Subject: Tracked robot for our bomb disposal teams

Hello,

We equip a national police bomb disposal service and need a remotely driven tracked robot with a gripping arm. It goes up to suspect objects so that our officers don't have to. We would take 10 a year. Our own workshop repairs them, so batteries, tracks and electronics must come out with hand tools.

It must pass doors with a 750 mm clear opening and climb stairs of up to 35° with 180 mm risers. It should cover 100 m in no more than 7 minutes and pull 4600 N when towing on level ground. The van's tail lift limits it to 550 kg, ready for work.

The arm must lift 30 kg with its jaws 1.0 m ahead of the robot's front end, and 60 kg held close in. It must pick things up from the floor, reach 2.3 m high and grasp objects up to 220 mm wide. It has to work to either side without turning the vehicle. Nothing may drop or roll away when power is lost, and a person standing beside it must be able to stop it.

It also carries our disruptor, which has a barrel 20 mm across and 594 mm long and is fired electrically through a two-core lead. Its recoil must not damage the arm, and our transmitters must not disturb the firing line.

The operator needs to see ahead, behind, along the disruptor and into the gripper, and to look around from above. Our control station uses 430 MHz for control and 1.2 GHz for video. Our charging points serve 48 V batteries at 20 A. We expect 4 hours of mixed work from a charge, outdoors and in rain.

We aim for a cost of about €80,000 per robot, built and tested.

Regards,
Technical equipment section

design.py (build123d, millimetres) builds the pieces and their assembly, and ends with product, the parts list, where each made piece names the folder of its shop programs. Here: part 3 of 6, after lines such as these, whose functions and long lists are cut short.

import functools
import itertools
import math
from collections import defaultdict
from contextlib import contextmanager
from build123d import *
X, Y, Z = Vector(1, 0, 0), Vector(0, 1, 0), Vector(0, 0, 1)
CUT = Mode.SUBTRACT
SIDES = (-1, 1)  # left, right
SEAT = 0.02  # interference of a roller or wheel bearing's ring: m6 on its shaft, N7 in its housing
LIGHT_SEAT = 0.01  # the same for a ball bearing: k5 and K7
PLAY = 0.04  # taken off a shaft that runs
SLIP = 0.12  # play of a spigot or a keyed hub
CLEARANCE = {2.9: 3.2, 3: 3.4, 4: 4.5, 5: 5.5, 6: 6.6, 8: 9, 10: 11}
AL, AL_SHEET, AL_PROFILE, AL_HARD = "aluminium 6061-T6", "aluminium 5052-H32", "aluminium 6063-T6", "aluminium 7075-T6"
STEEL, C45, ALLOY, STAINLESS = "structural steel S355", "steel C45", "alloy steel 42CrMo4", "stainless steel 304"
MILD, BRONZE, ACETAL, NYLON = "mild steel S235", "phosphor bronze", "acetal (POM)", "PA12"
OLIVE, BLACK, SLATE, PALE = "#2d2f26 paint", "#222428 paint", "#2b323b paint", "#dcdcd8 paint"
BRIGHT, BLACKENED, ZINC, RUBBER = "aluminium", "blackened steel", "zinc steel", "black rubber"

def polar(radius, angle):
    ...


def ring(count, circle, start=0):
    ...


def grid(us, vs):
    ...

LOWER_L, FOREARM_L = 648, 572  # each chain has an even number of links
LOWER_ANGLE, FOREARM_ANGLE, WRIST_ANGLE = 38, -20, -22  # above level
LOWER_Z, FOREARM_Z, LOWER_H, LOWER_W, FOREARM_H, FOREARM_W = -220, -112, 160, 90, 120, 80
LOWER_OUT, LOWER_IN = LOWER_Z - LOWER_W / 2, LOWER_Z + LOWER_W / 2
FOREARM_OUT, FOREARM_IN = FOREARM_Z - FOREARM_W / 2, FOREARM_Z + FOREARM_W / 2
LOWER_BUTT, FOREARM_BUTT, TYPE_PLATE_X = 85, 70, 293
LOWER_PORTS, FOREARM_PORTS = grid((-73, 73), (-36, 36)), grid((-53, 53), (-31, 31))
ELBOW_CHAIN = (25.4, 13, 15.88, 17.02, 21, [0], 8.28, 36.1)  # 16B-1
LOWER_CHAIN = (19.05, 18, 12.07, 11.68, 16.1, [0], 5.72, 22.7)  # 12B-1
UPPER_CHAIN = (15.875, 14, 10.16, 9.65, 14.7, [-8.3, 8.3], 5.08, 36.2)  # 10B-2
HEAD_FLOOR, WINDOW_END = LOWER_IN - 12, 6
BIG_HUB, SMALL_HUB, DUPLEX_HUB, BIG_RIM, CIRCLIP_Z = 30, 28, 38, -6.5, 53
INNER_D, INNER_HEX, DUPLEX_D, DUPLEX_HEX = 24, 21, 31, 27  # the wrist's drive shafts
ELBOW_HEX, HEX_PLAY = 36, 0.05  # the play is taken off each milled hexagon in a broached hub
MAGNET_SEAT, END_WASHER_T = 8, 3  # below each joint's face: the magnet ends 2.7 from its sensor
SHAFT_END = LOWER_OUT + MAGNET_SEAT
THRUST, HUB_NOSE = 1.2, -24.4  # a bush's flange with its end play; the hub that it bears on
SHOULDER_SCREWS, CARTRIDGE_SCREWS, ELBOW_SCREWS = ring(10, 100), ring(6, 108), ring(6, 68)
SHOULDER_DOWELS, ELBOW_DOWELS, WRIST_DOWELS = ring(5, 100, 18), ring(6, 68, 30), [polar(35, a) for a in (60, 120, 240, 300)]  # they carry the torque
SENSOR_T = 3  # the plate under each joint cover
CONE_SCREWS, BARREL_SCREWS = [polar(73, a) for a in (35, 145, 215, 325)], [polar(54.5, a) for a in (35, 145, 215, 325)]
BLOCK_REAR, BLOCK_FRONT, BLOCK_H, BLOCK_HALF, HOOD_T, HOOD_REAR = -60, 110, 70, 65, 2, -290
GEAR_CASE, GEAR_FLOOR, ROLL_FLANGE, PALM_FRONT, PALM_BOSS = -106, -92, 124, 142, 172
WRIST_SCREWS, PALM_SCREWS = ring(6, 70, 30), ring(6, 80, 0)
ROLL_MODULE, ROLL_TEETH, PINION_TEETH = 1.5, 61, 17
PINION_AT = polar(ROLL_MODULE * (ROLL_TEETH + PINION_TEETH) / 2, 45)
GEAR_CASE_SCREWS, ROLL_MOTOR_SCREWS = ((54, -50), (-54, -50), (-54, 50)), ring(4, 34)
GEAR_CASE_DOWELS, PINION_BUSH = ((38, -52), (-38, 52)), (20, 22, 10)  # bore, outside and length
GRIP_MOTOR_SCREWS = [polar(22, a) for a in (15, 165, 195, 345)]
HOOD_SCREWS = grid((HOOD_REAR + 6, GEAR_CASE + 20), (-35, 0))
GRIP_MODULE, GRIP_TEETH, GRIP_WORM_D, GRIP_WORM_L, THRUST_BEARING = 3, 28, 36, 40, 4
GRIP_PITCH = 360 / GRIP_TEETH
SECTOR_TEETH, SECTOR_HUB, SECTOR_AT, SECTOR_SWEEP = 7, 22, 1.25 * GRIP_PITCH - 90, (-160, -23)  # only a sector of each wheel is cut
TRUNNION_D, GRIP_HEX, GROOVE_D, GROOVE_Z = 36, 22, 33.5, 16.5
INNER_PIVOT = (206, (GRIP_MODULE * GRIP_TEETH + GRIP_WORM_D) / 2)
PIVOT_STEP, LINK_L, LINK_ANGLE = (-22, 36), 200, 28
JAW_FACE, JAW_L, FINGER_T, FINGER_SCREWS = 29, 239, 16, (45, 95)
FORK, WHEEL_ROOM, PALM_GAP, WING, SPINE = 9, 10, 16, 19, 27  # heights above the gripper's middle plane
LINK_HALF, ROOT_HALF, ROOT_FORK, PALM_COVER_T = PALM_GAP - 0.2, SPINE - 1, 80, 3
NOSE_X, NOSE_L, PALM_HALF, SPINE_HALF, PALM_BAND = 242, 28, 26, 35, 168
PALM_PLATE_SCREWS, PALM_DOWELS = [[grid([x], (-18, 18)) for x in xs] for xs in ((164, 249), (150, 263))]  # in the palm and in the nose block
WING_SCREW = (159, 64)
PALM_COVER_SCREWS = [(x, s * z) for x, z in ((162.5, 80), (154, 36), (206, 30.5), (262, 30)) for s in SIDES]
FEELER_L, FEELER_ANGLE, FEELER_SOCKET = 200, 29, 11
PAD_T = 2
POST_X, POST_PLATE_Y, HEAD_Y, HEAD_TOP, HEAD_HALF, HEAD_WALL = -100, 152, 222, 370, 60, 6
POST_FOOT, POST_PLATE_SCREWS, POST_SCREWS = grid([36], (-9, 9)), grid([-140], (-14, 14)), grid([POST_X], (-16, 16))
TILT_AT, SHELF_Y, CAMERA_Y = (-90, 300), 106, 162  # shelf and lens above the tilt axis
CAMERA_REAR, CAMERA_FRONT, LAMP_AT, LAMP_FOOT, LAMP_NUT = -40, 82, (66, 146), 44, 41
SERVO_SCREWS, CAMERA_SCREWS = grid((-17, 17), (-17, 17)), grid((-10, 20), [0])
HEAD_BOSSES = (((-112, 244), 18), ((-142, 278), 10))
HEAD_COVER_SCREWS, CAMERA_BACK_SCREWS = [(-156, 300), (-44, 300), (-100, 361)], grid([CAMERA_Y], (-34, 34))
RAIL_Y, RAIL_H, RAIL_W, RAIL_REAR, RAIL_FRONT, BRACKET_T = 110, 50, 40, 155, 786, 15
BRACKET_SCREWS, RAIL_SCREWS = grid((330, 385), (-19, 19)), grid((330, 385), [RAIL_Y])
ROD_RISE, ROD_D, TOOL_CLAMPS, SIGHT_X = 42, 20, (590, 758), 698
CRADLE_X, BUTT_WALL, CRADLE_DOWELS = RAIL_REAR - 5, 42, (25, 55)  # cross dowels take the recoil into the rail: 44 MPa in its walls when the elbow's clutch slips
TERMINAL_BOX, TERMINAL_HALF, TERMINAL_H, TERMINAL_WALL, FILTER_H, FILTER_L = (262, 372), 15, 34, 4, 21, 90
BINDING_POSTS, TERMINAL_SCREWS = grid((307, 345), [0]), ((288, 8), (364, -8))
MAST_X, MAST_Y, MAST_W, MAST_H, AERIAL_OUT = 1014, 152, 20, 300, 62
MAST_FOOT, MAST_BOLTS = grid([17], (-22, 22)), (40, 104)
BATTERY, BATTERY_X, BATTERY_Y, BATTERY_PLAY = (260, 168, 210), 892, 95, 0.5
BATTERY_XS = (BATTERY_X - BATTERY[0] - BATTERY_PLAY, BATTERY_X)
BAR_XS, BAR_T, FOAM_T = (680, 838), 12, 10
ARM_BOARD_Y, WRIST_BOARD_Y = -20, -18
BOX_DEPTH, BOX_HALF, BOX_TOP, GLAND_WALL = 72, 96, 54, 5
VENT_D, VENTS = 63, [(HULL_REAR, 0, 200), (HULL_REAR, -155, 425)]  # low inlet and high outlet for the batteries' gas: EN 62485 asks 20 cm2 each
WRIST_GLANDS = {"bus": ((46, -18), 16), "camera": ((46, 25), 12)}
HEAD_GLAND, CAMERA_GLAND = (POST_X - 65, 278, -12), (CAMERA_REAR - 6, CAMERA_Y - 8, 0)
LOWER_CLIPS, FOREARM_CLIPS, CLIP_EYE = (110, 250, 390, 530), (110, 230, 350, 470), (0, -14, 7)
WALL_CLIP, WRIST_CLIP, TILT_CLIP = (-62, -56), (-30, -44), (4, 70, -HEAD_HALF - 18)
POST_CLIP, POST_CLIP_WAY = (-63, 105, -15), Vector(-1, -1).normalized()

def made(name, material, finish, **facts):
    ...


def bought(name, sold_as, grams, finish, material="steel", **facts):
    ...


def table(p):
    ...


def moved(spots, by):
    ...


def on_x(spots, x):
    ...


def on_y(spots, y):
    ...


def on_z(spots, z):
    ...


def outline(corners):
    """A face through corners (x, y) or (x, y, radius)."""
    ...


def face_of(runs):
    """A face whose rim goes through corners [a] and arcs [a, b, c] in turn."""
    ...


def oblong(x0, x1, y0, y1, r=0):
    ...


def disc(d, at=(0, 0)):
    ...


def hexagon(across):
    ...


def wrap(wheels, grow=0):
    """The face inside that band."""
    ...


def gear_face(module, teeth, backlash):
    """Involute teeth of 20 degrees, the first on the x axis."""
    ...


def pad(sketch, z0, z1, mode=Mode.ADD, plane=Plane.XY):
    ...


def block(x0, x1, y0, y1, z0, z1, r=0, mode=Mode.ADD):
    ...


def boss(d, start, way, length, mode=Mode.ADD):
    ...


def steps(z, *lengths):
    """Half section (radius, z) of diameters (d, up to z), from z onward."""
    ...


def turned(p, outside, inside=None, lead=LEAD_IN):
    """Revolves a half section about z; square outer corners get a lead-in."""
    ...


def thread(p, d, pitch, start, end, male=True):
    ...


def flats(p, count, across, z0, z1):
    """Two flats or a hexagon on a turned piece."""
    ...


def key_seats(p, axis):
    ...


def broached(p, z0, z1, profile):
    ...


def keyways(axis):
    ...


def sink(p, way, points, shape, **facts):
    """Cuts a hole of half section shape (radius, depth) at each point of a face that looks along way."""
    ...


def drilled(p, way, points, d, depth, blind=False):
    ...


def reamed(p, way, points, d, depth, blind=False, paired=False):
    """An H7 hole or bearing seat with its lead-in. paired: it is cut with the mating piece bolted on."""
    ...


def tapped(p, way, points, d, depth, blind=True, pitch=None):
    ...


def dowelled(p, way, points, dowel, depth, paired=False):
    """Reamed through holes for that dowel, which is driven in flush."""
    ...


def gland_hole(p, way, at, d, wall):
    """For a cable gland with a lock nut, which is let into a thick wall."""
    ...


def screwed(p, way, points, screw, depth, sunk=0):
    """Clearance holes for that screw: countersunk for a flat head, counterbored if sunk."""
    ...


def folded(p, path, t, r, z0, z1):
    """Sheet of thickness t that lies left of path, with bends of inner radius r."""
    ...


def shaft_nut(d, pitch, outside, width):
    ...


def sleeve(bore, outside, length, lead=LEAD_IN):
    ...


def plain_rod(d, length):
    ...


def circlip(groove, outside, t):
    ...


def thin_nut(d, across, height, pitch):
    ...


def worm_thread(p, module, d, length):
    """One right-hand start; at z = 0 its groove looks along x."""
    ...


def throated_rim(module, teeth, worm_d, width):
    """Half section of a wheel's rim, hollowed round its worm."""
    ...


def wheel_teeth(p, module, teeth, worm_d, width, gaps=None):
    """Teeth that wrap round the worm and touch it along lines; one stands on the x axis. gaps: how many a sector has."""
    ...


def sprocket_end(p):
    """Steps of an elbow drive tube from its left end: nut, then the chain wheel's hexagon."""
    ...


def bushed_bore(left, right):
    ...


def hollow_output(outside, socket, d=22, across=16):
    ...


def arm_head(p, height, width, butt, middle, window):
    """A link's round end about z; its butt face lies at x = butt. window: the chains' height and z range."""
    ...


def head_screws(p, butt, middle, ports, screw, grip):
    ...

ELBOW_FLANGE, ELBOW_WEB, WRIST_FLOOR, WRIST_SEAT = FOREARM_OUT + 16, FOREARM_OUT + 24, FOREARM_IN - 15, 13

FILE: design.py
FOREARM_CHAIN_Z = (ELBOW_WEB + WRIST_FLOOR) / 2


@made("Forearm root", AL, BLACK)
def make_forearm_root():
    with BuildPart() as p:
        arm_head(p, FOREARM_H, FOREARM_W, FOREARM_BUTT, FOREARM_Z, (97, ELBOW_WEB, WRIST_FLOOR))
        pad(disc(90), ELBOW_WEB, FOREARM_IN, CUT)
        pad(disc(90), FOREARM_OUT, ELBOW_FLANGE, CUT)
        reamed(p, -Z, [(0, 0, ELBOW_FLANGE)], 40, ELBOW_WEB - ELBOW_FLANGE)
        head_screws(p, FOREARM_BUTT, FOREARM_Z, FOREARM_PORTS, "Cap M6x80", 64)
        screwed(p, Z, on_z(ELBOW_SCREWS, ELBOW_WEB), "Flat M8x16", ELBOW_WEB - ELBOW_FLANGE)
        dowelled(p, Z, on_z(ELBOW_DOWELS, ELBOW_WEB), "Dowel 8x16", ELBOW_WEB - ELBOW_FLANGE, paired=True)
        tapped(p, Z, on_z(BARREL_SCREWS, FOREARM_IN), 4, 12)
        tapped(p, Y, on_y(moved(POST_FOOT, (0, FOREARM_Z)), FOREARM_H / 2), 8, 17, blind=False)
    return p


@made("Wrist head", AL, BLACK)
def make_wrist_head():
    with BuildPart() as p:
        arm_head(p, FOREARM_H, FOREARM_W, -FOREARM_BUTT, FOREARM_Z, (97, ELBOW_WEB, WRIST_FLOOR))
        pad(disc(92), FOREARM_OUT, WRIST_FLOOR, CUT)
        pad(disc(55), WRIST_FLOOR, FOREARM_IN, CUT)
        reamed(p, Z, [(0, 0, FOREARM_IN)], 62 - LIGHT_SEAT, WRIST_SEAT, blind=True)
        head_screws(p, -FOREARM_BUTT, FOREARM_Z, FOREARM_PORTS, "Cap M6x80", 64)
        tapped(p, -Z, on_z(BARREL_SCREWS, FOREARM_OUT), 4, 12)
    return p


@made("Elbow cartridge", C45, BLACKENED)
def make_elbow_cartridge():
    with BuildPart() as p:
        turned(p, steps(HEAD_FLOOR, (90 - SLIP, LOWER_IN), (126, LOWER_IN + 21), (88, HEAD_FLOOR + 42)), steps(HEAD_FLOOR, (75 - SEAT, HEAD_FLOOR + 20), (67, HEAD_FLOOR + 22), (75 - SEAT, HEAD_FLOOR + 42)))
        screwed(p, Z, on_z(CARTRIDGE_SCREWS, LOWER_IN + 21), "Cap M8x20", 21, sunk=12)
    return p


ELBOW_NOSE = FOREARM_CHAIN_Z - DUPLEX_HUB / 2 - THRUST


@made("Elbow shaft", ALLOY, BLACKENED)
def make_elbow_shaft():
    with BuildPart() as p:
        left, *end = sprocket_end(p)
        outside = steps(left, *end, (45 + SEAT, HEAD_FLOOR + 42), (56, ELBOW_FLANGE - 8), (88, ELBOW_FLANGE), (40 - SLIP, ELBOW_NOSE))
        turned(p, outside, bushed_bore(left, ELBOW_NOSE))
        flats(p, 6, ELBOW_HEX - HEX_PLAY, left, HEAD_FLOOR + 0.5)
        tapped(p, Z, on_z(ELBOW_SCREWS, ELBOW_FLANGE), 8, 8, blind=False)
        reamed(p, Z, on_z(ELBOW_DOWELS, ELBOW_FLANGE), 8, 8, paired=True)
    return p


@made("Transfer shaft", ALLOY, BLACKENED)
def make_transfer_shaft():  # takes the wrist's drive through the elbow; it goes in from the right, through both its sprockets
    left, hub, right = SHAFT_END + 0.5, FOREARM_CHAIN_Z - DUPLEX_HUB / 2, FOREARM_IN - MAGNET_SEAT
    with BuildPart() as p:
        turned(p, steps(left, (INNER_D - PLAY, hub), (DUPLEX_D, hub + DUPLEX_HUB), (36, right)))
        flats(p, 6, INNER_HEX - HEX_PLAY, left, SHAFT_END + SMALL_HUB)
        flats(p, 6, DUPLEX_HEX - HEX_PLAY, hub, hub + DUPLEX_HUB)
        tapped(p, -Z, [(0, 0, left)], 8, 17)
        tapped(p, Z, [(0, 0, right)], 8, 17)
    return p


def chain_radius(chain):
    return chain[0] / 2 / math.sin(math.pi / chain[1])


def chain_wheel(chain, hub_d, hub_l, across, middle=0):
    """A roller seat lies on the x axis."""
    pitch, teeth, roller, width, _, rows, *_ = chain
    r, seat = chain_radius(chain), 0.505 * roller
    gap = face_of([[Vector(polar(seat, a)) for a in (115, 180, 245)], [Vector(0.6 * roller, -1.7 * seat)], [Vector(0.6 * roller, 1.7 * seat)]])
    tooth = round(0.93 * width, 1) / 2
    rims = [size for z in rows for size in ((hub_d, middle + z - tooth), (round(2 * r + 0.7 * roller), middle + z + tooth))]
    with BuildPart() as p:
        turned(p, steps(-hub_l / 2, *rims, (hub_d, hub_l / 2)), steps(-hub_l / 2, (across, hub_l / 2)))
        pad(Sketch([Rot(Z=360 * k / teeth) * Pos(r, 0) * gap for k in range(teeth)]), rims[0][1], rims[-1][1], CUT)
        broached(p, -hub_l / 2, hub_l / 2, hexagon(across + PLAY))
        table(p)["rim"] = (rims[0][1], rims[-1][1])
    return p


make_elbow_sprocket = made("Elbow sprocket", ALLOY, BLACKENED)(lambda: chain_wheel(ELBOW_CHAIN, 57, BIG_HUB, ELBOW_HEX, BIG_RIM))
make_wrist_sprocket = made("Wrist sprocket", ALLOY, BLACKENED)(lambda: chain_wheel(LOWER_CHAIN, 48, SMALL_HUB, INNER_HEX))
make_duplex_sprocket = made("Duplex sprocket", ALLOY, BLACKENED)(lambda: chain_wheel(UPPER_CHAIN, 52, DUPLEX_HUB, DUPLEX_HEX))


def roller_chain(chain, centres, turn):
    """An endless chain between two like wheels, the first of which is turned by turn."""
    _, teeth, roller, width, plate, rows, pin, pin_l = chain
    r, step = chain_radius(chain), 360 / teeth
    wheels = [(0, 0, r), (centres, 0, r)]
    links = round(2 * centres / chain[0]) / 2
    pins = []
    for k in range(round(2 * links) + teeth):
        run = (k + (turn - 90) % step / step) % (2 * links + teeth)
        far, run = divmod(run, links + teeth / 2)
        x, y = polar(r, 90 + run * step) if run < teeth / 2 else ((run - teeth / 2) * centres / links, -r)
        pins.append((centres - x, -y) if far else (x, y))
    with BuildPart() as p:
        pad(Sketch([disc(roller, at) for at in pins]), rows[0] - width / 2, rows[-1] + width / 2)
        for z, side in grid(rows, SIDES):
            pad(wrap(wheels, plate / 2) - wrap(wheels, -plate / 2), *sorted((z + side * width / 2, z + side * 0.9 * width)))
        pad(Sketch([disc(pin, at) for at in pins]), -pin_l / 2, pin_l / 2)
    return p


make_elbow_chain = bought("Elbow chain", "roller chain ISO 606 16B-1, 64 links riveted endless, prestretched and matched, breaks at 72 kN", 4400, "steel")(lambda: roller_chain(ELBOW_CHAIN, LOWER_L, FOREARM_ANGLE - LOWER_ANGLE))
make_lower_chain = bought("Lower wrist chain", "roller chain ISO 606 12B-1, 86 links riveted endless, prestretched and matched, breaks at 34 kN", 1900, "steel")(lambda: roller_chain(LOWER_CHAIN, LOWER_L, WRIST_ANGLE - LOWER_ANGLE))
make_upper_chain = bought("Upper wrist chain", "roller chain ISO 606 10B-2, 86 links riveted endless, prestretched, breaks at 56 kN", 2500, "steel")(lambda: roller_chain(UPPER_CHAIN, FOREARM_L, WRIST_ANGLE - FOREARM_ANGLE))


@made("Cone cover", AL, "#2a2e34 paint")
def make_cone_cover():
    with BuildPart() as p:
        turned(p, [*steps(0, (158, 4)), (68, 4), (68, 29, 24), (28, 58, 6), *steps(58, (42, 60))], [(64, 0), (64, 27, 20), (26, 54), (0, 54), (0, 60)])
        screwed(p, Z, on_z(CONE_SCREWS, 4), "Button M4x16", 4)
        tapped(p, -Y, [(0, -68, 13)], 12, 5, blind=False, pitch=1.5)
    return p


@made("Barrel cover", AL, "#2a2e34 paint")
def make_barrel_cover():
    with BuildPart() as p:
        turned(p, [*steps(0, (119, 4)), (50, 4), (50, 48, 20), (34, 70, 5)], [(46, 0), (46, 47, 16), (32, 66), (0, 66), (0, 70)])
        screwed(p, Z, on_z(BARREL_SCREWS, 4), "Button M4x16", 4)
        tapped(p, -Y, [(0, -50, 28)], 12, 5, blind=False, pitch=1.5)
    return p


def sensor_plate(d, screws):
    with BuildPart() as p:
        pad(disc(d) - disc(20), 0, SENSOR_T)
        drilled(p, Z, on_z(screws, SENSOR_T), CLEARANCE[4], SENSOR_T)
        tapped(p, Z, on_z(ring(2, 40), SENSOR_T), 3, SENSOR_T, blind=False)
    return p


make_cone_plate = made("Cone plate", AL, BRIGHT)(lambda: sensor_plate(156, CONE_SCREWS))
make_barrel_plate = made("Barrel plate", AL, BRIGHT)(lambda: sensor_plate(118, BARREL_SCREWS))


@bought("Angle sensor", "touchless absolute angle sensor 5 V, 0.5 to 4.5 V over 360 degrees, air gap 0.5 to 4", 45, "black plastic", "PBT-GF30")
def make_angle_sensor():
    with BuildPart() as p:
        block(-25, 25, -8, 8, 0, 3, 7)
        pad(disc(30), 0, 15)
        screwed(p, Z, on_z(ring(2, 40), 3), "Cap M3x6", 3)
    return p


# ---------------------------------------------------------------- wrist

WRIST_LID = FOREARM_OUT - 5


@made("Wrist shaft", ALLOY, BLACKENED)
def make_wrist_shaft():
    hub = FOREARM_CHAIN_Z - DUPLEX_HUB / 2
    with BuildPart() as p:
        turned(p, steps(WRIST_LID + 1, (20 + LIGHT_SEAT, hub + 0.5), (DUPLEX_D, hub + DUPLEX_HUB), (35 + LIGHT_SEAT, FOREARM_IN - WRIST_SEAT + 14), (44, FOREARM_IN + 2), (90 - SLIP, 7 - BLOCK_HALF)))
        flats(p, 6, DUPLEX_HEX - HEX_PLAY, hub + 0.5, hub + DUPLEX_HUB)
        screwed(p, -Z, on_z(WRIST_SCREWS, FOREARM_IN + 2), "Flat M6x20", 12)
        dowelled(p, -Z, on_z(WRIST_DOWELS, FOREARM_IN + 2), "Dowel 8x24", 12, paired=True)
        tapped(p, -Z, [(0, 0, WRIST_LID + 1)], 8, 17)
    return p


@made("Wrist spacer", C45, BLACKENED)
def make_wrist_spacer():
    length = FOREARM_CHAIN_Z - DUPLEX_HUB / 2 - WRIST_LID - 14
    with BuildPart() as p:
        turned(p, steps(0, (28, 6), (38, length)), steps(0, (20.2, length)))
    return p


@made("Wrist lid", AL, SLATE)
def make_wrist_lid():
    with BuildPart() as p:
        turned(p, steps(-12, (92 - SLIP, 0), (119, 5)), steps(-12, (41, -9), (47 - LIGHT_SEAT, 5)))
        screwed(p, Z, on_z(BARREL_SCREWS, 5), "Button M4x12", 5)
    return p


@made("Wrist cap", STAINLESS, "stainless steel")
def make_wrist_cap():
    with BuildPart() as p:
        pad(outline([(*polar(r, 90 * k + a), round_) for k in range(4) for r, a, round_ in ((31, -20, 4), (31, 20, 4), (23, 45, 6))]), 1, 8)
        pad(disc(28), 0, 1)
        screwed(p, Z, [(0, 0, 8)], "Flat M8x20", 8)
    return p


@made("Wrist block", AL, BLACK)
def make_wrist_block():
    length = BLOCK_FRONT - BLOCK_REAR
    with BuildPart() as p:
        pad(oblong(-BLOCK_H, BLOCK_H, -BLOCK_HALF, BLOCK_HALF, 12) - disc(80), BLOCK_REAR, BLOCK_FRONT, plane=Plane.YZ)
        for way, x in ((-X, BLOCK_REAR), (X, BLOCK_FRONT)):
            reamed(p, way, [(x, 0, 0)], 90 - LIGHT_SEAT, 13, blind=True)
        drilled(p, -X, on_x(grid((-56, 56), (-24, 24))[:3], BLOCK_REAR), 20, length - 45, blind=True)  # lighten it
        reamed(p, -Z, [(0, 0, -BLOCK_HALF)], 90, 7, blind=True)
        tapped(p, -Z, on_z(WRIST_SCREWS, 7 - BLOCK_HALF), 6, 13)
        reamed(p, -Z, on_z(WRIST_DOWELS, 7 - BLOCK_HALF), 8, 15, blind=True, paired=True)
        tapped(p, -X, on_x(GEAR_CASE_SCREWS, BLOCK_REAR), 6, 16)
        reamed(p, -X, on_x(GEAR_CASE_DOWELS, BLOCK_REAR), 6, 9, blind=True)
        reamed(p, -X, on_x([PINION_AT], BLOCK_REAR), PINION_BUSH[1], PINION_BUSH[2] + 2, blind=True)
        tapped(p, Y, [(BLOCK_FRONT - 25, BLOCK_H, 0)], 8, 12)
        tapped(p, Y, on_y([WRIST_CLIP], BLOCK_H), 5, 10)
    return p


@made("Roll tube", AL_HARD, BRIGHT)
def make_roll_tube():
    end = BLOCK_REAR - 29
    with BuildPart() as p:
        turned(p, steps(end, (65, BLOCK_REAR - 18), (62, BLOCK_REAR - 15), (65 + LIGHT_SEAT, BLOCK_REAR + 18), (64, BLOCK_FRONT - 18), (65 + LIGHT_SEAT, BLOCK_FRONT), (74, BLOCK_FRONT + 2), (100, ROLL_FLANGE)), steps(end, (54, ROLL_FLANGE)))
        thread(p, 65, 2, (0, 0, end), (0, 0, BLOCK_REAR - 18))
        key_seats(p, "Roll")
        tapped(p, Z, on_z(PALM_SCREWS, ROLL_FLANGE), 8, 12, blind=False)
    return p


make_roll_spacer = made("Roll spacer", AL, BRIGHT)(lambda: sleeve(65.4, 74, BLOCK_FRONT - BLOCK_REAR - 26))  # the nut clamps the inner rings through it


def spur_teeth(p, teeth, z0, z1):
    pad(disc(ROLL_MODULE * (teeth + 4)) - gear_face(ROLL_MODULE, teeth, 0.1), z0, z1, CUT)
    table(p)["teeth"] = {"module": ROLL_MODULE, "teeth": teeth, "backlash": 0.1, "from": z0, "to": z1}


@made("Roll gear", ALLOY, "steel")
def make_roll_gear():
    with BuildPart() as p:
        turned(p, steps(-16, (ROLL_MODULE * (ROLL_TEETH + 2), -2), (75, 0)), steps(-16, (65 + SLIP, 0)))
        spur_teeth(p, ROLL_TEETH, -16, -2)
        broached(p, -16, 0, keyways("Roll"))
    return p

@made("Roll pinion", ALLOY, "steel")
def make_roll_pinion():  # runs in a bush on each side of its teeth, at 7 MPa at peak torque; the motor's shaft only turns it
    (d, _, length), floor = PINION_BUSH, GEAR_FLOOR - BLOCK_REAR
    with BuildPart() as p:
        turned(p, steps(floor - length, (d - PLAY / 2, floor + 0.2), (21.6, -16), (ROLL_MODULE * (PINION_TEETH + 2), -2), (21.6, -0.2), (d - PLAY / 2, length)), lead=0.2)
        spur_teeth(p, PINION_TEETH, -16, -2)
        reamed(p, -Z, [(0, 0, floor - length)], 10, 2 * length - floor)
        broached(p, floor - length, length, oblong(0, 6.4, -1.5, 1.5))
    return p


@made("Gear case", AL, BLACK)
def make_gear_case():
    with BuildPart() as p:
        pad(oblong(HOOD_T - BLOCK_H, BLOCK_H - HOOD_T, HOOD_T - BLOCK_HALF, BLOCK_HALF - HOOD_T, 10) - disc(56), GEAR_CASE, BLOCK_REAR, plane=Plane.YZ)
        pad(wrap([(0, 0, 50), (90, 90, 30)]), GEAR_FLOOR, BLOCK_REAR, CUT, Plane.YZ)
        reamed(p, X, on_x([PINION_AT], GEAR_FLOOR), PINION_BUSH[1], GEAR_FLOOR - GEAR_CASE)  # for the bush and the motor's pilot
        reamed(p, X, on_x(GEAR_CASE_DOWELS, BLOCK_REAR), 6, 9, blind=True)
        screwed(p, X, on_x(moved(ROLL_MOTOR_SCREWS, PINION_AT), GEAR_FLOOR), "Flat M4x20", GEAR_FLOOR - GEAR_CASE)
        screwed(p, -X, on_x(GEAR_CASE_SCREWS, GEAR_CASE), "Cap M6x60", BLOCK_REAR - GEAR_CASE)
        for side in SIDES:
            tapped(p, Y * side, [(x, side * (BLOCK_H - HOOD_T), side * z) for x, z in HOOD_SCREWS[2:]], 5, 12)
    return p


def small_gearmotor(d, length, screws, bore, pilot=0):
    with BuildPart() as p:
        turned(p, steps(-3, (pilot, 0), (d, 70), (d - 2, length)) if pilot else steps(0, (d, 90), (d - 10, length)), steps(-3 if pilot else 0, (bore + 0.1, 30), (0, length)))
        tapped(p, -Z, on_z(screws, 0), 4, 12)
    return p


ROLL_DRIVE = "geared DC motor 48 V 60 W 3000 rpm, planetary gearbox 168:1, with brake and batteryless 4096-turn absolute SSI encoder"
GRIP_DRIVE = "geared DC motor 48 V 90 W 3000 rpm, planetary gearbox 212:1, with encoder and torque sensor"
ROLL_MOTOR_L, GRIP_MOTOR_L = 112, 170
PLANET_CARRIER = (20, 18, 29.8)  # diameter, from and to; it keeps the roll drive's shaft in its gearbox
make_grip_motor = bought("Grip motor", GRIP_DRIVE, 1300, BLACK)(lambda: small_gearmotor(52, GRIP_MOTOR_L, GRIP_MOTOR_SCREWS, 24))
make_grip_output = bought("Grip output", GRIP_DRIVE, 90, "steel")(lambda: hollow_output(steps(0.5, (24, 29.8)), 21, 15, 10))


def flatted_shaft(d, z0, z1, flat_to):
    with BuildPart() as p:
        turned(p, steps(z0, (d - PLAY / 2, z1)))
        block(d / 2 - 1, d, -d, d, z0, flat_to, mode=CUT)
    return p


@bought("Roll motor", ROLL_DRIVE, 800, BLACK)
def make_roll_motor():
    d, front, rear = PLANET_CARRIER
    with small_gearmotor(42, ROLL_MOTOR_L, ROLL_MOTOR_SCREWS, 10, 22 - PLAY) as p:
        pad(disc(d + 0.5), front - PLAY, rear + PLAY, CUT)
    return p


@bought("Roll output", ROLL_DRIVE, 50, "steel")
def make_roll_output():
    d, front, rear = PLANET_CARRIER
    with BuildPart() as p:
        turned(p, steps(-32, (10 - PLAY, front), (d, rear)))
        block(0, 6.2, -1.49, 1.49, -31, -6)  # its DIN 6885 key
    return p


@made("Wrist hood", AL_SHEET, BLACK)
def make_wrist_hood():
    half, top = BLOCK_HALF - HOOD_T, BLOCK_H - HOOD_T
    with BuildPart() as p:
        folded(p, [(-half, 0.3), (-half, top), (half, top), (half, 0.3)], HOOD_T, 10, HOOD_REAR, BLOCK_REAR - 0.3)
        screwed(p, Y, [(-z, BLOCK_H, x) for x, z in HOOD_SCREWS], "Button M5x12", HOOD_T)
    return p


@made("Wrist back", AL, BLACK)
def make_wrist_back():
    with BuildPart() as p:
        pad(oblong(HOOD_T - BLOCK_H, BLOCK_H - HOOD_T, HOOD_T - BLOCK_HALF, BLOCK_HALF - HOOD_T, 10), HOOD_REAR, HOOD_REAR + 12, plane=Plane.YZ)
        for side in SIDES:
            tapped(p, Y * side, [(x, side * (BLOCK_H - HOOD_T), side * z) for x, z in HOOD_SCREWS[:2]], 5, 12)
        tapped(p, X, [(HOOD_REAR + 12, WRIST_BOARD_Y + v, u) for u, v in board_holes("Twin driver")], 3, 8)
        for spot, size in WRIST_GLANDS.values():
            tapped(p, -X, on_x([spot], HOOD_REAR), size, 12, blind=False, pitch=1.5)
    return p


# ---------------------------------------------------------------- gripper


# Two like palm plates close round the worm and its wheels as a case, which is packed with the gear grease. Dowels in the palm
# and the nose block locate them and carry the worm's thrust. Their joint has flange sealant, and each trunnion an O-ring


def worm_block(p, x0, x1, k):
    """What the palm plates close on, at the palm (k = 0) or the nose."""
    pad(oblong(-PALM_GAP, PALM_GAP, -PALM_HALF, PALM_HALF), x0, x1, plane=Plane.YZ)
    tapped(p, Y, on_y(PALM_PLATE_SCREWS[k], PALM_GAP), 8, 2 * PALM_GAP, blind=False)
    reamed(p, Y, on_y(PALM_DOWELS[k], PALM_GAP), 8, 2 * PALM_GAP)


@made("Palm", AL_HARD, BLACK)
def make_palm():
    with BuildPart() as p:
        pad(disc(100), ROLL_FLANGE, PALM_FRONT, plane=Plane.YZ)
        worm_block(p, PALM_FRONT, PALM_BOSS, 0)
        reamed(p, X, [(PALM_BOSS, 0, 0)], 17, PALM_BOSS - ROLL_FLANGE)
        screwed(p, X, on_x(PALM_SCREWS, PALM_FRONT), "Cap M8x20", PALM_FRONT - ROLL_FLANGE, sunk=9)
        screwed(p, X, on_x(GRIP_MOTOR_SCREWS, PALM_FRONT), "Cap M4x20", PALM_FRONT - ROLL_FLANGE, sunk=6)
    return p


def link_pivots(side):
    return [(INNER_PIVOT[0] + k * PIVOT_STEP[0], side * (INNER_PIVOT[1] + k * PIVOT_STEP[1])) for k in (0, 1)]


def palm_outline():
    half = [(PALM_FRONT + 0.5, 48), (PALM_BAND, 110, 10), (200, 110, 10), (NOSE_X + NOSE_L + 10, 32, 8)]
    return outline([(x, -y, *r) for x, y, *r in half] + half[::-1])


@made("Palm plate", AL_HARD, "black aluminium")
def make_palm_plate():
    reach, worm_room = GRIP_MODULE * (GRIP_TEETH + 4) / 2, GRIP_WORM_D / 2 + GRIP_MODULE + 1
    fan = disc(2 * reach) & outline([(0, 0), *[polar(4 * reach, a) for a in SECTOR_SWEEP]])
    sector_room = Pos(INNER_PIVOT) * (fan + wrap([*[(*polar(reach - 5.5, a), 5.5) for a in SECTOR_SWEEP], (0, 0, SECTOR_HUB + 1.5)]))
    wing = oblong(PALM_BAND, 300, SPINE_HALF, 130, 6.5)
    wheels, guides = zip(*map(link_pivots, SIDES))
    with BuildPart() as p:
        pad(palm_outline(), 0, SPINE)
        for sketch, z0, z1 in ((sector_room, 0, WHEEL_ROOM), (wing, WING, SPINE)):
            pad(sketch, z0, z1, CUT)
            pad(sketch.mirror(Plane.XZ), z0, z1, CUT)
        block(ROLL_FLANGE, NOSE_X + NOSE_L + 5.5, -PALM_HALF - 0.1, PALM_HALF + 0.1, 0, PALM_GAP, 5.5, CUT)
        block(PALM_BOSS + 10, NOSE_X - 10, -16, 16, 0, worm_room, 5.5, CUT)
        reamed(p, -Z, on_z(wheels, WHEEL_ROOM), TRUNNION_D, WING - WHEEL_ROOM)
        reamed(p, -Z, on_z(guides, 0), 10, WING)
        reamed(p, -Z, on_z(sum(PALM_DOWELS, []), PALM_GAP), 8, SPINE - PALM_GAP)
        screwed(p, Z, on_z(sum(PALM_PLATE_SCREWS, []), SPINE), "Flat M8x25", SPINE - PALM_GAP)
        screwed(p, Z, [(*WING_SCREW, SPINE)], "Cap M5x30", SPINE, sunk=7)
        tapped(p, -Z, [(WING_SCREW[0], -WING_SCREW[1], 0)], 5, 13)
        tapped(p, Z, on_z(PALM_COVER_SCREWS, SPINE), 4, 11)
    return p


@made("Palm cover", AL_SHEET, BLACK)
def make_palm_cover():  # lies over the links' roots, and keeps their pins in
    with BuildPart() as p:
        pad(palm_outline(), 0, PALM_COVER_T)
        screwed(p, Z, on_z(PALM_COVER_SCREWS, PALM_COVER_T), "Button M4x12", PALM_COVER_T)
    return p


@made("Nose block", AL_HARD, BRIGHT)
def make_nose_block():
    with BuildPart() as p:
        worm_block(p, NOSE_X, NOSE_X + NOSE_L, 1)
        reamed(p, -X, [(NOSE_X, 0, 0)], 17, NOSE_L)
    return p


@made("Grip worm", ALLOY, "steel")
def make_grip_worm():
    x, half = INNER_PIVOT[0], GRIP_WORM_L / 2
    rear, front = PALM_BOSS + THRUST_BEARING - x, NOSE_X - THRUST_BEARING - x
    with BuildPart() as p:
        turned(p, steps(ROLL_FLANGE - 20 - x, (15 - PLAY, rear), (27, -half), (GRIP_WORM_D + 2 * GRIP_MODULE, half), (27, front), (15 - PLAY, NOSE_X + 14 - x)))
        worm_thread(p, GRIP_MODULE, GRIP_WORM_D, GRIP_WORM_L)
        flats(p, 2, 10, ROLL_FLANGE - 20 - x, ROLL_FLANGE + 1 - x)
    return p


def sector_outline():
    """What is left of a grip wheel's blank; it ends in the middle of a tooth gap."""
    angle = SECTOR_TEETH * GRIP_PITCH / 2
    half = [polar(70, angle), (SECTOR_HUB / math.tan(math.radians(angle)), SECTOR_HUB, 8.5), (-SECTOR_HUB, SECTOR_HUB, SECTOR_HUB)]
    return outline(half + [(x, -y, *r) for x, y, *r in half[::-1]])


@made("Grip wheel", BRONZE, "bronze")
def make_grip_wheel():  # its flanks bear 475 MPa at the rated grip and 580 at the peak
    gearing, end = (GRIP_MODULE, GRIP_TEETH, GRIP_WORM_D, 2 * FORK), WING + 0.2
    trunnion = steps(FORK, (41, WHEEL_ROOM - 0.1), (TRUNNION_D - PLAY, GROOVE_Z - 1.05), (GROOVE_D, GROOVE_Z + 1.05), (TRUNNION_D - PLAY, end))
    with BuildPart() as p:
        turned(p, [(r, -z) for r, z in trunnion[::-1]] + throated_rim(*gearing) + trunnion, steps(-end, (GRIP_HEX - 1, end)))
        wheel_teeth(p, *gearing, SECTOR_TEETH + 1)
        pad(disc(100) - sector_outline(), -FORK, FORK, CUT)
        broached(p, -end, end, Rot(Z=GRIP_PITCH / 4) * hexagon(GRIP_HEX))  # so turned, one wheel serves both sides of the worm
    return p


@bought("Trunnion seal", "O-ring 33 x 1.5", 0.3, RUBBER, "rubber NBR")
def make_trunnion_seal():
    with BuildPart() as p:
        Torus((TRUNNION_D + GROOVE_D) / 4, 0.75)
    return p


@made("Wheel pin", ALLOY, BLACKENED)
def make_wheel_pin():  # takes a grip wheel's torque to its link
    half = SPINE - 0.5
    with BuildPart() as p:
        turned(p, steps(-half, (25, half)))
        flats(p, 6, GRIP_HEX - PLAY - HEX_PLAY, -half, half)
    return p


def forked_link(p, plan):
    """Its root straddles the palm plates' wing, and its end the jaw carrier."""
    pad(plan, -LINK_HALF, LINK_HALF)
    pad(plan & oblong(-30, ROOT_FORK + 16, -30, 30), -ROOT_HALF, ROOT_HALF)
    for x0, x1, half in ((-30, ROOT_FORK, WING + 0.3), (LINK_L - 45, LINK_L + 20, FORK + 0.2)):
        pad(oblong(x0, x1, -half, half, 6.5), -20, 20, CUT, Plane.XZ)
    reamed(p, Z, [(LINK_L, 0, LINK_HALF)], 10, 2 * LINK_HALF)


@made("Jaw link", AL_HARD, "#273240 paint")
def make_jaw_link():
    with BuildPart() as p:
        forked_link(p, oblong(-12, LINK_L + 12, -12, 12, 12) + wrap([(0, 0, 19), (50, 0, 11)]))
        drilled(p, Z, [(0, 0, ROOT_HALF)], GRIP_HEX - 1, 2 * ROOT_HALF)
        broached(p, -ROOT_HALF, ROOT_HALF, Rot(Z=SECTOR_AT - LINK_ANGLE) * hexagon(GRIP_HEX))
    return p


@made("Guide link", AL_HARD, "#273240 paint")
def make_guide_link():
    with BuildPart() as p:
        forked_link(p, oblong(-12, LINK_L + 12, -12, 12, 12))
        reamed(p, Z, [(0, 0, ROOT_HALF)], 10, 2 * ROOT_HALF)
    return p


@made("Jaw carrier", AL_HARD, BLACK)
def make_jaw_carrier():
    back = FINGER_T - JAW_FACE
    with BuildPart() as p:
        pad(outline([(-6, back, 12), (125, back), (125, back + 20, 3), (PIVOT_STEP[0] - 24, PIVOT_STEP[1] + 18, 11)]), -FORK, FORK)
        reamed(p, Z, on_z([(0, 0), PIVOT_STEP], FORK), 10, 2 * FORK)
        tapped(p, -Y, on_y(grid(FINGER_SCREWS, [0]), back), 6, 15)
    return p


FEELER_WAY = Vector(polar(1, FEELER_ANGLE))
FEELER_ROOT = Vector(JAW_L - FINGER_T / 2 * math.tan(math.radians(FEELER_ANGLE)), FINGER_T / 2 - JAW_FACE)
FEELER_MOUTH = FEELER_ROOT + Z.cross(FEELER_WAY) * 2
FEELER_SCREW = FEELER_MOUTH - FEELER_WAY * FEELER_SOCKET / 2


@made("Finger", AL_HARD, BLACK)
def make_finger():
    back = FINGER_T - JAW_FACE
    with BuildPart() as p:
        pad(outline([(22, -JAW_FACE), (JAW_L, -JAW_FACE, 1), (2 * FEELER_ROOT.X - JAW_L, back), (22, back)]), -18, 18)
        screwed(p, -Y, on_y(grid(FINGER_SCREWS, [0]), -JAW_FACE), "Cap M6x20", FINGER_T, sunk=8)
        drilled(p, FEELER_WAY, [FEELER_MOUTH], 6.2, FEELER_SOCKET, blind=True)
        tapped(p, Z, [FEELER_SCREW + Z * 18], 4, 16, blind=False)
    return p


@made("Jaw pad", "rubber NBR", RUBBER)
def make_jaw_pad():  # at 1 kN a jaw, friction holds three times 60 kg
    with BuildPart() as p:
        block(FINGER_SCREWS[1] + 10, JAW_L - 3, -17, 17, 0, PAD_T, 2)
    return p


make_feeler = made("Feeler", ACETAL, "white plastic")(lambda: plain_rod(6, FEELER_L))


@made("Link pin", ALLOY, ZINC)
def make_link_pin():
    with BuildPart() as p:
        turned(p, steps(0.5 - SPINE, (10 - PLAY, SPINE - 0.5)))
    return p


@made("Jaw pin", ALLOY, ZINC)
def make_jaw_pin():
    """Headed, with a DIN 471 groove."""
    half = LINK_HALF
    with BuildPart() as p:
        turned(p, steps(-half - 3, (10 - PLAY, -half - 1.2), (9.6, -half), (10 - PLAY, half), (15, half + 2.5)), lead=0.3)
    return p


make_pin_circlip = bought("Pin circlip", "DIN 471 circlip 10 x 1", 0.5, BLACKENED, "spring steel", flexible=True)(lambda: circlip(9.3, 13.3, 1))

# ---------------------------------------------------------------- camera head


@made("Post strut", AL, BLACK)
def make_post_strut():
    foot, top = FOREARM_H / 2, POST_PLATE_Y
    with BuildPart() as p:
        pad(outline([(-18, foot), (52, foot), (52, foot + 12), (16, foot + 12, 11), (-64, top), (-152, top), (-152, top - 14), (-96, top - 14, 11)]), -25, 25)
        screwed(p, Y, on_y(POST_FOOT, foot + 12), "Cap M8x25", 12)
        tapped(p, Y, on_y(POST_PLATE_SCREWS, top), 8, 14, blind=False)
        tapped(p, POST_CLIP_WAY, [POST_CLIP], 5, 10)
    return p


@made("Post plate", AL, BRIGHT)
def make_post_plate():
    with BuildPart() as p:
        pad(oblong(-154, -68, -34, 34, 4), -POST_PLATE_Y - 8, -POST_PLATE_Y, plane=Plane.XZ)
        screwed(p, Y, on_y(POST_PLATE_SCREWS, POST_PLATE_Y + 8), "Button M8x20", 8)
        screwed(p, -Y, on_y(POST_SCREWS, POST_PLATE_Y), "Flat M6x20", 8)
    return p


@made("Post", AL, "#3a3e46 paint")
def make_post():
    with BuildPart() as p:
        pad(oblong(POST_X - 25, POST_X + 25, -25, 25, 3), 4 - HEAD_Y, -POST_PLATE_Y - 8, plane=Plane.XZ)
        reamed(p, Y, [(POST_X, HEAD_Y - 4, 0)], 14, HEAD_Y - POST_PLATE_Y - 12)
        tapped(p, -Y, on_y(POST_SCREWS, POST_PLATE_Y + 8), 6, 15)
        tapped(p, -Z, [(POST_X, HEAD_Y - 22, -25)], 8, 20, blind=False)
    return p


def head_outline(inset=0):
    rear, front, low, high = POST_X - 65 + inset, POST_X + 65 - inset, HEAD_Y + inset, HEAD_TOP - inset
    a, b, r = 26 - 0.5 * inset, 36 - 0.6 * inset, 20 - inset
    return outline([(rear + a, low, r), (front - a, low, r), (front, low + b, r), (front, high - a, r), (front - b, high, r), (rear + b, high, r), (rear, high - a, r), (rear, low + b, r)])


@made("Head case", NYLON, "#343941 plastic")
def make_head_case():
    rim = HEAD_HALF - 14
    with BuildPart() as p:
        pad(head_outline(), -HEAD_HALF, rim)
        fillet(p.faces().sort_by(Axis.Z)[0].edges(), 4)
        skin = head_outline(-1) - head_outline(1)
        pad(skin, 8 - HEAD_HALF, 10 - HEAD_HALF, CUT)  # seams round the side, and across the back
        for y in (300, 338):
            pad(skin & oblong(POST_X - 70, POST_X, y - 1, y + 1), 9 - HEAD_HALF, rim, CUT)
        for at, d in HEAD_BOSSES:
            boss(d, (*at, -HEAD_HALF), -Z, 1.5)
        pad(head_outline(HEAD_WALL), HEAD_WALL - HEAD_HALF, rim, CUT)
        for x, y in HEAD_COVER_SCREWS:
            boss(10, (x, y, rim), -Z, 20)
        drilled(p, Z, on_z(HEAD_COVER_SCREWS, rim), 2.3, 14, blind=True)
        drilled(p, -Y, [(POST_X, HEAD_Y, 0)], 22, HEAD_WALL)
        drilled(p, -Z, [(*TILT_AT, -HEAD_HALF)], 22, HEAD_WALL)
        screwed(p, -Y, on_y(moved(SERVO_SCREWS, (POST_X, 0)), HEAD_Y), "Flat M4x16", HEAD_WALL)
        screwed(p, -Z, on_z(moved(SERVO_SCREWS, TILT_AT), -HEAD_HALF), "Flat M4x16", HEAD_WALL)
        gland_hole(p, -X, HEAD_GLAND, 12, HEAD_WALL)
    return p


@made("Head cover", NYLON, "#343941 plastic")
def make_head_cover():
    rim = HEAD_HALF - 14
    with BuildPart() as p:
        pad(head_outline(), rim, rim + 5)
        loft([Pos(Z=rim + 5) * head_outline(13), Pos(Z=rim + 26) * head_outline(18)])
        pad(head_outline(19.5) & disc(90, (POST_X, 296)), rim, rim + 21, CUT)
        screwed(p, Z, on_z(HEAD_COVER_SCREWS, rim + 5), "Tapping 2.9x13", 5)
    return p


SERVO = "worm geared servo actuator 12 V 6 W, 4 N m, CAN, with absolute encoder, output bearings, and four cores and a coaxial line through its shaft"


@bought("Servo case", SERVO, 330, BLACK, "aluminium")
def make_servo_case():
    with BuildPart() as p:
        block(-22, 22, -22, 22, 0, 42, 4)
        pad(disc(14.05), 0, 30, CUT)
        tapped(p, -Z, on_z(SERVO_SCREWS, 0), 4, 12)
    return p


make_servo_output = bought("Servo output", SERVO, 70, "steel")(lambda: flatted_shaft(14, -34, 29.8, -7))


@made("Tilt arm", AL, BLACK)
def make_tilt_arm():
    """About the tilt axis; its section lies across x."""
    inner = -HEAD_HALF - 2
    with BuildPart() as p:
        pad(outline([(-14, inner - 16), (SHELF_Y + 8, inner - 16, 4), (SHELF_Y + 8, 24), (SHELF_Y, 24), (SHELF_Y, inner, 9), (-14, inner)]), -20, 30, plane=Plane.YZ)
        for x in (-11, 21):  # flutes
            block(x - 4, x + 4, 18, SHELF_Y - 6, inner - 16, inner - 13, 4, CUT)
        reamed(p, -Z, [(0, 0, inner - 16)], 14, 16)
        tapped(p, -Z, [TILT_CLIP], 5, 10)
        tapped(p, X, [(30, 0, inner - 8)], 8, 25, blind=False)
        screwed(p, -Y, on_y(CAMERA_SCREWS, SHELF_Y), "Flat M6x35", 8)
    return p


def camera_section(inset=0):
    low, high, half = CAMERA_Y - 38 + inset, CAMERA_Y + 40 - inset, 42 - inset
    return outline([(low, 4 - half, 5), (CAMERA_Y + 6, -half, 5), (high, 12 - half, 6), (high, half - 12, 6), (CAMERA_Y + 6, half, 5), (low, half - 4, 5)])


@made("Camera shell", NYLON, "#dcdcd8 plastic")
def make_camera_shell():
    with BuildPart() as p:
        pad(camera_section(), CAMERA_REAR, CAMERA_FRONT, plane=Plane.YZ)
        fillet(p.faces().sort_by(Axis.X)[-1].edges(), 3)
        block(-20, 30, SHELF_Y + 8, CAMERA_Y - 36, -18, 18)
        for side in SIDES:
            boss(21, (*LAMP_AT, side * LAMP_FOOT), Z * -side, 8)
        pad(camera_section(4), CAMERA_REAR, CAMERA_FRONT - 5, CUT, Plane.YZ)
        pad(oblong(CAMERA_Y - 22, CAMERA_Y + 22, -22, 22, 3), CAMERA_FRONT - 5, CAMERA_FRONT, CUT, Plane.YZ)
        for y, z in CAMERA_BACK_SCREWS:
            boss(10, (CAMERA_REAR, y, z), X, 18)
        drilled(p, -X, on_x(CAMERA_BACK_SCREWS, CAMERA_REAR), 2.3, 12, blind=True)
        drilled(p, -Y, on_y(CAMERA_SCREWS, SHELF_Y + 8), CLEARANCE[6], 15)
        pad(Pos(LAMP_AT) * hexagon(13.3), -LAMP_NUT, LAMP_NUT, CUT)  # pockets for the lamps' nuts
        for side in SIDES:
            drilled(p, Z * side, [(*LAMP_AT, side * LAMP_FOOT)], 8.3, LAMP_FOOT - LAMP_NUT)
    return p


@made("Camera back", NYLON, "#dcdcd8 plastic")
def make_camera_back():
    with BuildPart() as p:
        pad(camera_section(), CAMERA_REAR - 12, CAMERA_REAR, plane=Plane.YZ)
        pad(oblong(CAMERA_Y - 26, CAMERA_Y + 12, -38, 38, 6) & camera_section(3), CAMERA_REAR - 12, CAMERA_REAR - 6, CUT, Plane.YZ)
        screwed(p, -X, on_x(CAMERA_BACK_SCREWS, CAMERA_REAR - 6), "Tapping 2.9x13", 6)
        gland_hole(p, -X, CAMERA_GLAND, 12, 6)
    return p


@bought("Camera window", "glass 50 x 50 x 2", 12, "clear", "glass")
def make_camera_window():
    with BuildPart() as p:
        block(CAMERA_FRONT - 7, CAMERA_FRONT - 5, CAMERA_Y - 25, CAMERA_Y + 25, -25, 25)
    return p


@bought("Zoom camera", "colour zoom camera block 12 V 4 W, with lamp outputs", 260, BLACK, "aluminium")
def make_zoom_camera():
    with BuildPart() as p:
        block(-18, 50, CAMERA_Y - 34, CAMERA_Y + 24, -25, 25)
        boss(42, (50, CAMERA_Y, 0), X, 22)
        tapped(p, -Y, on_y(CAMERA_SCREWS, CAMERA_Y - 34), 6, 16)
    return p


def stud_mounted(d, rear, front, rise, stud):
    """A round unit that looks along x, on a foot with an M8 stud."""
    with BuildPart() as p:
        boss(d, (rear, 0, rise), X, front - rear)
        fillet(p.faces().sort_by(Axis.X)[0].edges(), d / 5)
        boss(d - 8, (front, 0, rise), -X, 4, CUT)
        pad(disc(16), 0, rise - d / 2 + 4)
        pad(disc(8), -stud, 0)
        thread(p, 8, 1.25, (0, 0, 0), (0, 0, -stud))
    return p


CAMERA_TAIL, CAMERA_RISE = -32, 28
make_lamp = bought("Lamp", "LED spot lamp 12 V 5 W, IP67", 90, PALE, "aluminium")(lambda: stud_mounted(36, -18, 42, 21, 7))
make_small_camera = bought("Small camera", "colour camera 12 V 2 W, IP67", 160, SLATE, "aluminium")(lambda: stud_mounted(44, CAMERA_TAIL, 32, CAMERA_RISE, 10))

# ---------------------------------------------------------------- tool mount


@made("Tool bracket", AL, BLACK)
def make_tool_bracket():
    with BuildPart() as p:
        block(312, 403, -42, RAIL_Y + 20, FOREARM_OUT - BRACKET_T, FOREARM_OUT, 6)
        screwed(p, -Z, on_z(BRACKET_SCREWS, FOREARM_OUT - BRACKET_T), "Button M8x25", BRACKET_T)
        tapped(p, -Z, on_z(RAIL_SCREWS, FOREARM_OUT - BRACKET_T), 8, BRACKET_T, blind=False)
    return p


def rail_section(grow=0):
    return oblong(-RAIL_H / 2 - grow, RAIL_H / 2 + grow, -RAIL_W / 2 - grow, RAIL_W / 2 + grow, 10 + grow)


@made("Tool rail", AL, BLACK)
def make_tool_rail():
    with BuildPart() as p:
        pad(rail_section() - rail_section(-4), RAIL_REAR, RAIL_FRONT, plane=Plane.YZ)
        drilled(p, -Z, [(x, 0, -RAIL_W / 2) for x, _ in RAIL_SCREWS], 16, 4)
        screwed(p, -Z, [(x, 0, RAIL_W / 2 - 4) for x, _ in RAIL_SCREWS], "Button M8x16", 4)
        tapped(p, -Y, [(SIGHT_X, -RAIL_H / 2, 0)], 8, 4, blind=False)
        tapped(p, -Z, [(x, -y, -RAIL_W / 2) for x, y in TERMINAL_SCREWS], 4, 4, blind=False)
        pinned = [CRADLE_X + x for x in CRADLE_DOWELS] + [x + 15 for x in TOOL_CLAMPS]
        drilled(p, -Z, on_z(grid(pinned, [0]), -RAIL_W / 2), 8.1, RAIL_W)
    return p


@made("Tool clamp", AL, "#3a414d paint")
def make_tool_clamp():
    top = ROD_RISE + 24
    with BuildPart() as p:
        pad(oblong(-35, top, -27, 27, 12) - rail_section(0.2), 0, 30, plane=Plane.YZ)
        drilled(p, X, [(30, ROD_RISE, 0)], ROD_D + 0.2, 30)
        tapped(p, Y, [(15, top, 0)], 8, 15, blind=False)
        tapped(p, -Y, [(15, -35, 0)], 8, 10, blind=False)
        dowelled(p, -Z, [(15, 0, -27)], "Dowel 8x55", 54)
    return p


@made("Tool cradle", AL, "#70768a paint")
def make_tool_cradle():
    with BuildPart() as p:
        block(0, 72, -35, 86, -30, 30)
        for x in (36, 54):
            block(x, x + 9, 64, 100, -30, 30, mode=CUT)
        pad(rail_section(0.2), 5, 72, CUT, Plane.YZ)
        seat, sunk = ROD_D + 0.2, 72 - BUTT_WALL  # the tool's butt bears on its floor, and the firing lead goes on through
        sink(p, X, [(72, ROD_RISE, 0)], steps(0, (seat, sunk), (9, 72)), kind="drill", d=9, depth=72, blind=False, counterbore=seat, sunk=sunk)
        tapped(p, -Y, [(36, -35, 0)], 8, 10, blind=False)
        dowelled(p, -Z, on_z(grid(CRADLE_DOWELS, [0]), -30), "Dowel 8x60", 60)
        drilled(p, -X, [(0, 0, 0)], 9, 5)  # drains the rail
    return p


@bought("Disruptor", "electrically fired water disruptor, barrel 20 x 594, with two-core firing lead", 900, "stainless steel", STAINLESS)
def make_disruptor():
    length = RAIL_FRONT - CRADLE_X - BUTT_WALL
    with BuildPart() as p:
        turned(p, steps(0, (ROD_D, length)))
        pad(disc(ROD_D - 6), length - 60, length, CUT)
    return p


@made("Tool knob", ALLOY, ZINC)
def make_tool_knob():
    with BuildPart() as p:
        turned(p, steps(0, (8, 16), (6, 19), (24, 62), (36, 74)))
        thread(p, 8, 1.25, (0, 0, 0), (0, 0, 16))
    return p


@made("Terminal box", NYLON, "#222428 plastic")
def make_terminal_box():  # the firing circuit ends at its two posts; the rail closes its back
    rear, front = TERMINAL_BOX
    with BuildPart() as p:
        block(rear, front, -TERMINAL_HALF, TERMINAL_HALF, 0, TERMINAL_H, 3)
        fillet(p.faces().sort_by(Axis.Z)[-1].edges(), 2)
        block(rear + GLAND_WALL, front - 3, 3 - TERMINAL_HALF, TERMINAL_HALF - 3, 0, TERMINAL_H - TERMINAL_WALL, mode=CUT)
        for at in TERMINAL_SCREWS:
            pad(disc(12, at), 0, TERMINAL_H - TERMINAL_WALL)
        screwed(p, Z, on_z(TERMINAL_SCREWS, TERMINAL_H), "Cap M4x20", TERMINAL_H, sunk=19)
        drilled(p, Z, on_z(BINDING_POSTS, TERMINAL_H), 8.3, TERMINAL_WALL)
        gland_hole(p, -X, (rear, 0, FILTER_H), 12, GLAND_WALL)
    return p


@bought("Binding post", "insulated binding post M8, 60 V 10 A, with solder tag", 12, "#a82c28 plastic", "brass")
def make_binding_post():
    with BuildPart() as p:
        turned(p, steps(-10, (8, 0), (16, 4), (8, 7), (16, 18)))
        thread(p, 8, 1.25, (0, 0, 0), (0, 0, -10))
    return p


@bought("Firing filter", "two-line feed-through radio filter 100 V 5 A, nose M12 x 1.5, IP65", 90, "stainless steel")
def make_firing_filter():  # keeps the robot's transmitters off the firing lead
    with BuildPart() as p:
        turned(p, steps(-9, (12, 0), (18, FILTER_L - 20), (13, FILTER_L)))
        thread(p, 12, 1.5, (0, 0, 0), (0, 0, -9))
    return p


# ---------------------------------------------------------------- masts and deck fittings


@made("Mast cheek", STAINLESS, "stainless steel")
def make_mast_cheek():
    with BuildPart() as p:
        folded(p, [(0, 120), (0, 0), (26, 0)], 3, 4, -35, 35)
        for side in SIDES:
            pad(outline([(50, side * 35), (120, side * 10), (125, side * 40)]), -1, 4, CUT, Plane.YZ)
            pad(outline([(54, side * 11, 2), (54, side * 26, 2), (98, side * 11, 1)]), -1, 4, CUT, Plane.YZ)
        screwed(p, Y, on_y(MAST_FOOT, 3), "Button M6x12", 3)
        screwed(p, X, on_x(grid(MAST_BOLTS, [0]), 3), "Button M6x35", 3)
    return p


@made("Mast", STAINLESS, "stainless steel")
def make_mast():
    half = MAST_W / 2
    with BuildPart() as p:
        pad(oblong(-half, half, -half, half, 3) - oblong(2 - half, half - 2, 2 - half, half - 2, 1), 10, MAST_H)
        drilled(p, X, on_x(grid([0], MAST_BOLTS), half), CLEARANCE[6], MAST_W)
    return p


@made("Mast top", STAINLESS, "stainless steel")
def make_mast_top():
    with BuildPart() as p:
        block(-15, AERIAL_OUT + 16, -15, 15, 0, 5, 4)
        drilled(p, Z, [(0, 0, 5)], 6, 5)
        tapped(p, Z, [(AERIAL_OUT, 0, 5)], 10, 5, blind=False, pitch=1)
    return p


def aerial(outside):
    with BuildPart() as p:
        turned(p, [*steps(-8, (10, 0)), *outside], lead=0)
        thread(p, 10, 1, (0, 0, 0), (0, 0, -8))
    return p


make_video_aerial = bought("Video aerial", "whip aerial 1.2 GHz, 240 long", 60, RUBBER, "TPE")(lambda: aerial([(9, 0), (9, 50), (6, 60), (3, 240)]))
make_radio_aerial = bought("Radio aerial", "whip aerial 430 MHz, 350 long", 70, BLACKENED)(lambda: aerial([(8, 0), (7, 70), (2.5, 90), (1.5, 350)]))


def panel_switch(head):
    """For a 22 mm hole; its nut lies in a counterbore under the deck, and its contact block clips on below."""
    with BuildPart() as p:
        turned(p, [*steps(-44, (20, -12), (22, 0)), *head], lead=0)
        thread(p, 22, 1, (0, 0, 0), (0, 0, -12))
    return p


STOP_BUTTON = "emergency stop button 22 mm with yellow collar, two break contacts 60 V 4 A"
make_stop_button = bought("Stop button", STOP_BUTTON, 60, "#d0202a plastic", "PA6")(lambda: panel_switch([*steps(0, (26, 12), (28, 20), (22, 24)), (17, 24), (17, 38, 4)]))
make_key_switch = bought("Key switch", "key switch 22 mm, 60 V 6 A", 70, "chrome", "zinc")(lambda: panel_switch(steps(0, (28, 6), (18, 20), (10, 36))))
make_stop_collar = bought("Stop collar", STOP_BUTTON, 6, "#e8b21c plastic", "PA6")(lambda: sleeve(26.1, 32, 12, 0))
make_switch_nut = bought("Switch nut", "panel nut M22 x 1", 6, "nickel", "brass")(lambda: shaft_nut(22, 1, 32, 5))


@bought("Microphone", "omnidirectional microphone 12 V, IP65", 150, SLATE, "aluminium")
def make_microphone():
    with BuildPart() as p:
        turned(p, steps(-10, (8, 0), (36, 38), (32, 42), (36, 66), (28, 92)))
        thread(p, 8, 1.25, (0, 0, 0), (0, 0, -10))
    return p


@made("Camera bracket", AL_SHEET, BLACK)
def make_camera_bracket():
    with BuildPart() as p:
        folded(p, [(-34, 54), (0, 54), (0, -40)], 4, 5, -35, 35)
        pad(oblong(-45, -20, -40, 40) - oblong(-40, 40, -35, 35, 16), -1, 5, CUT, Plane.YZ)
        screwed(p, X, [(4, v, u) for u, v in ring(3, 64, 90)], "Button M5x12", 4)
        tapped(p, Y, [(-20, 58, 0)], 8, 4, blind=False)
    return p


def cable_clip(bore):
    """The cable runs along x."""
    with BuildPart() as p:
        block(-7, 7, -14, 7, 0, 2)
        boss(14, Vector(CLIP_EYE) - X * 7, X, 14)
        boss(bore, Vector(CLIP_EYE) - X * 7, X, 14, CUT)
        screwed(p, Z, [(0, 0, 2)], "Button M5x10", 2)
    return p


make_cable_clip = bought("Cable clip", "cushioned cable clamp for 10 mm, M5", 8, "stainless steel")(lambda: cable_clip(10))
make_small_clip = bought("Small cable clip", "cushioned cable clamp for 6 mm, M5", 8, "stainless steel")(lambda: cable_clip(6))
make_lead_clip = bought("Lead clip", "cushioned cable clamp for 5 mm, M5", 8, "stainless steel")(lambda: cable_clip(5))
make_sensor_clip = bought("Sensor lead clip", "cushioned cable clamp for 4 mm, M5", 8, "stainless steel")(lambda: cable_clip(4))


# ---------------------------------------------------------------- batteries and electronics

BATTERY_POSTS = ((-100, -40), (100, -40))


@bought("Battery", "sealed lead battery 12 V 75 Ah", 23500, "#3c3f44 plastic", "ABS")
def make_battery():  # M6 insert terminals, sold with their screws
    length, width, height = BATTERY
    with BuildPart() as p:
        block(-length / 2, length / 2, -width / 2, width / 2, 0, height, 6)
        for x, y in BATTERY_POSTS:
            boss(18, (x, y, height), Z, 4)
        tapped(p, Z, on_z(BATTERY_POSTS, height + 4), 6, 10)
    return p


def wall_fitting(d, across, height):
    with BuildPart() as p:
        turned(p, steps(-10, (d, 0), (across - 1, height)))
        pad(hexagon(across), 0, 4)
        thread(p, d, 1.5, (0, 0, 0), (0, 0, -10))
    return p


make_charge_socket = bought("Charging socket", "two-pole socket M20 x 1.5, 60 V 30 A, IP67, with cap", 60, "nickel", "brass")(lambda: wall_fitting(20, 26, 20))
make_vent_nut = bought("Gland nut M63", "gland lock nut M63 x 1.5", 18, "black plastic", "PA6")(lambda: thin_nut(VENT_D, 70, 6, 1.5))


@bought("Breather", "hooded enclosure vent M63 x 1.5 with drained labyrinth and flame gauze, 24 cm2 free, IP55", 70, "black plastic", "PA6")
def make_breather():
    with BuildPart() as p:
        turned(p, [*steps(-12, (VENT_D, 0)), (40, 0), (40, 34, 6)], steps(-12, (56, 3), (74, 30), (0, 34)))
        for z in (3, 12, 21):
            block(-32, 32, -45, 0, z, z + 7, mode=CUT)
            block(-45, 45, -15, 0, z, z + 7, mode=CUT)
        thread(p, VENT_D, 1.5, (0, 0, 0), (0, 0, -12))
    return p


ISOLATOR_STUDS, MAIN_FUSE_STUD = on_z(ring(2, 32), -12), (0, -28, 18)


@bought("Isolator", "battery isolator 60 V 200 A with lockable knob, M63 x 1.5, IP66", 260, "#d0202a plastic", "PA6")
def make_isolator():
    with BuildPart() as p:
        turned(p, steps(-12, (VENT_D, 0), (74, 30)))
        block(-8, 8, -30, 30, 30, 48, 6)
        for at in ISOLATOR_STUDS:
            boss(6, at, -Z, 14)
        thread(p, VENT_D, 1.5, (0, 0, 0), (0, 0, -12))
    return p


@bought("Main fuse", "battery terminal fuse 58 V 80 A on its insulated holder", 70, "black plastic", "PBT-GF30")
def make_fuse():
    _, y, top = MAIN_FUSE_STUD
    with BuildPart() as p:
        pad(oblong(-10, 10, y - 11, 10, 3) - disc(6.4), 0, 3)
        block(-11, 11, y - 11, y + 11, 3, top, 2)
        boss(6, MAIN_FUSE_STUD, Z, 14)
    return p


@made("Battery frame", STEEL, OLIVE)
def make_battery_frame():  # welded to the floor along its outer edge only
    long, wide = (size / 2 + BATTERY_PLAY for size in BATTERY[:2])
    with BuildPart() as p:
        block(BATTERY_XS[0] - long - 19, BATTERY_XS[1] + long + 11.5, -194, 194, 0, BAR_T, 6)
        for side in SIDES:
            block(BATTERY_XS[0] - long, BATTERY_XS[1] + long, side * BATTERY_Y - wide, side * BATTERY_Y + wide, 0, BAR_T, 5, CUT)
        tapped(p, Z, on_z(grid(BAR_XS, [0]), BAR_T), 8, BAR_T, blind=False)
    return p
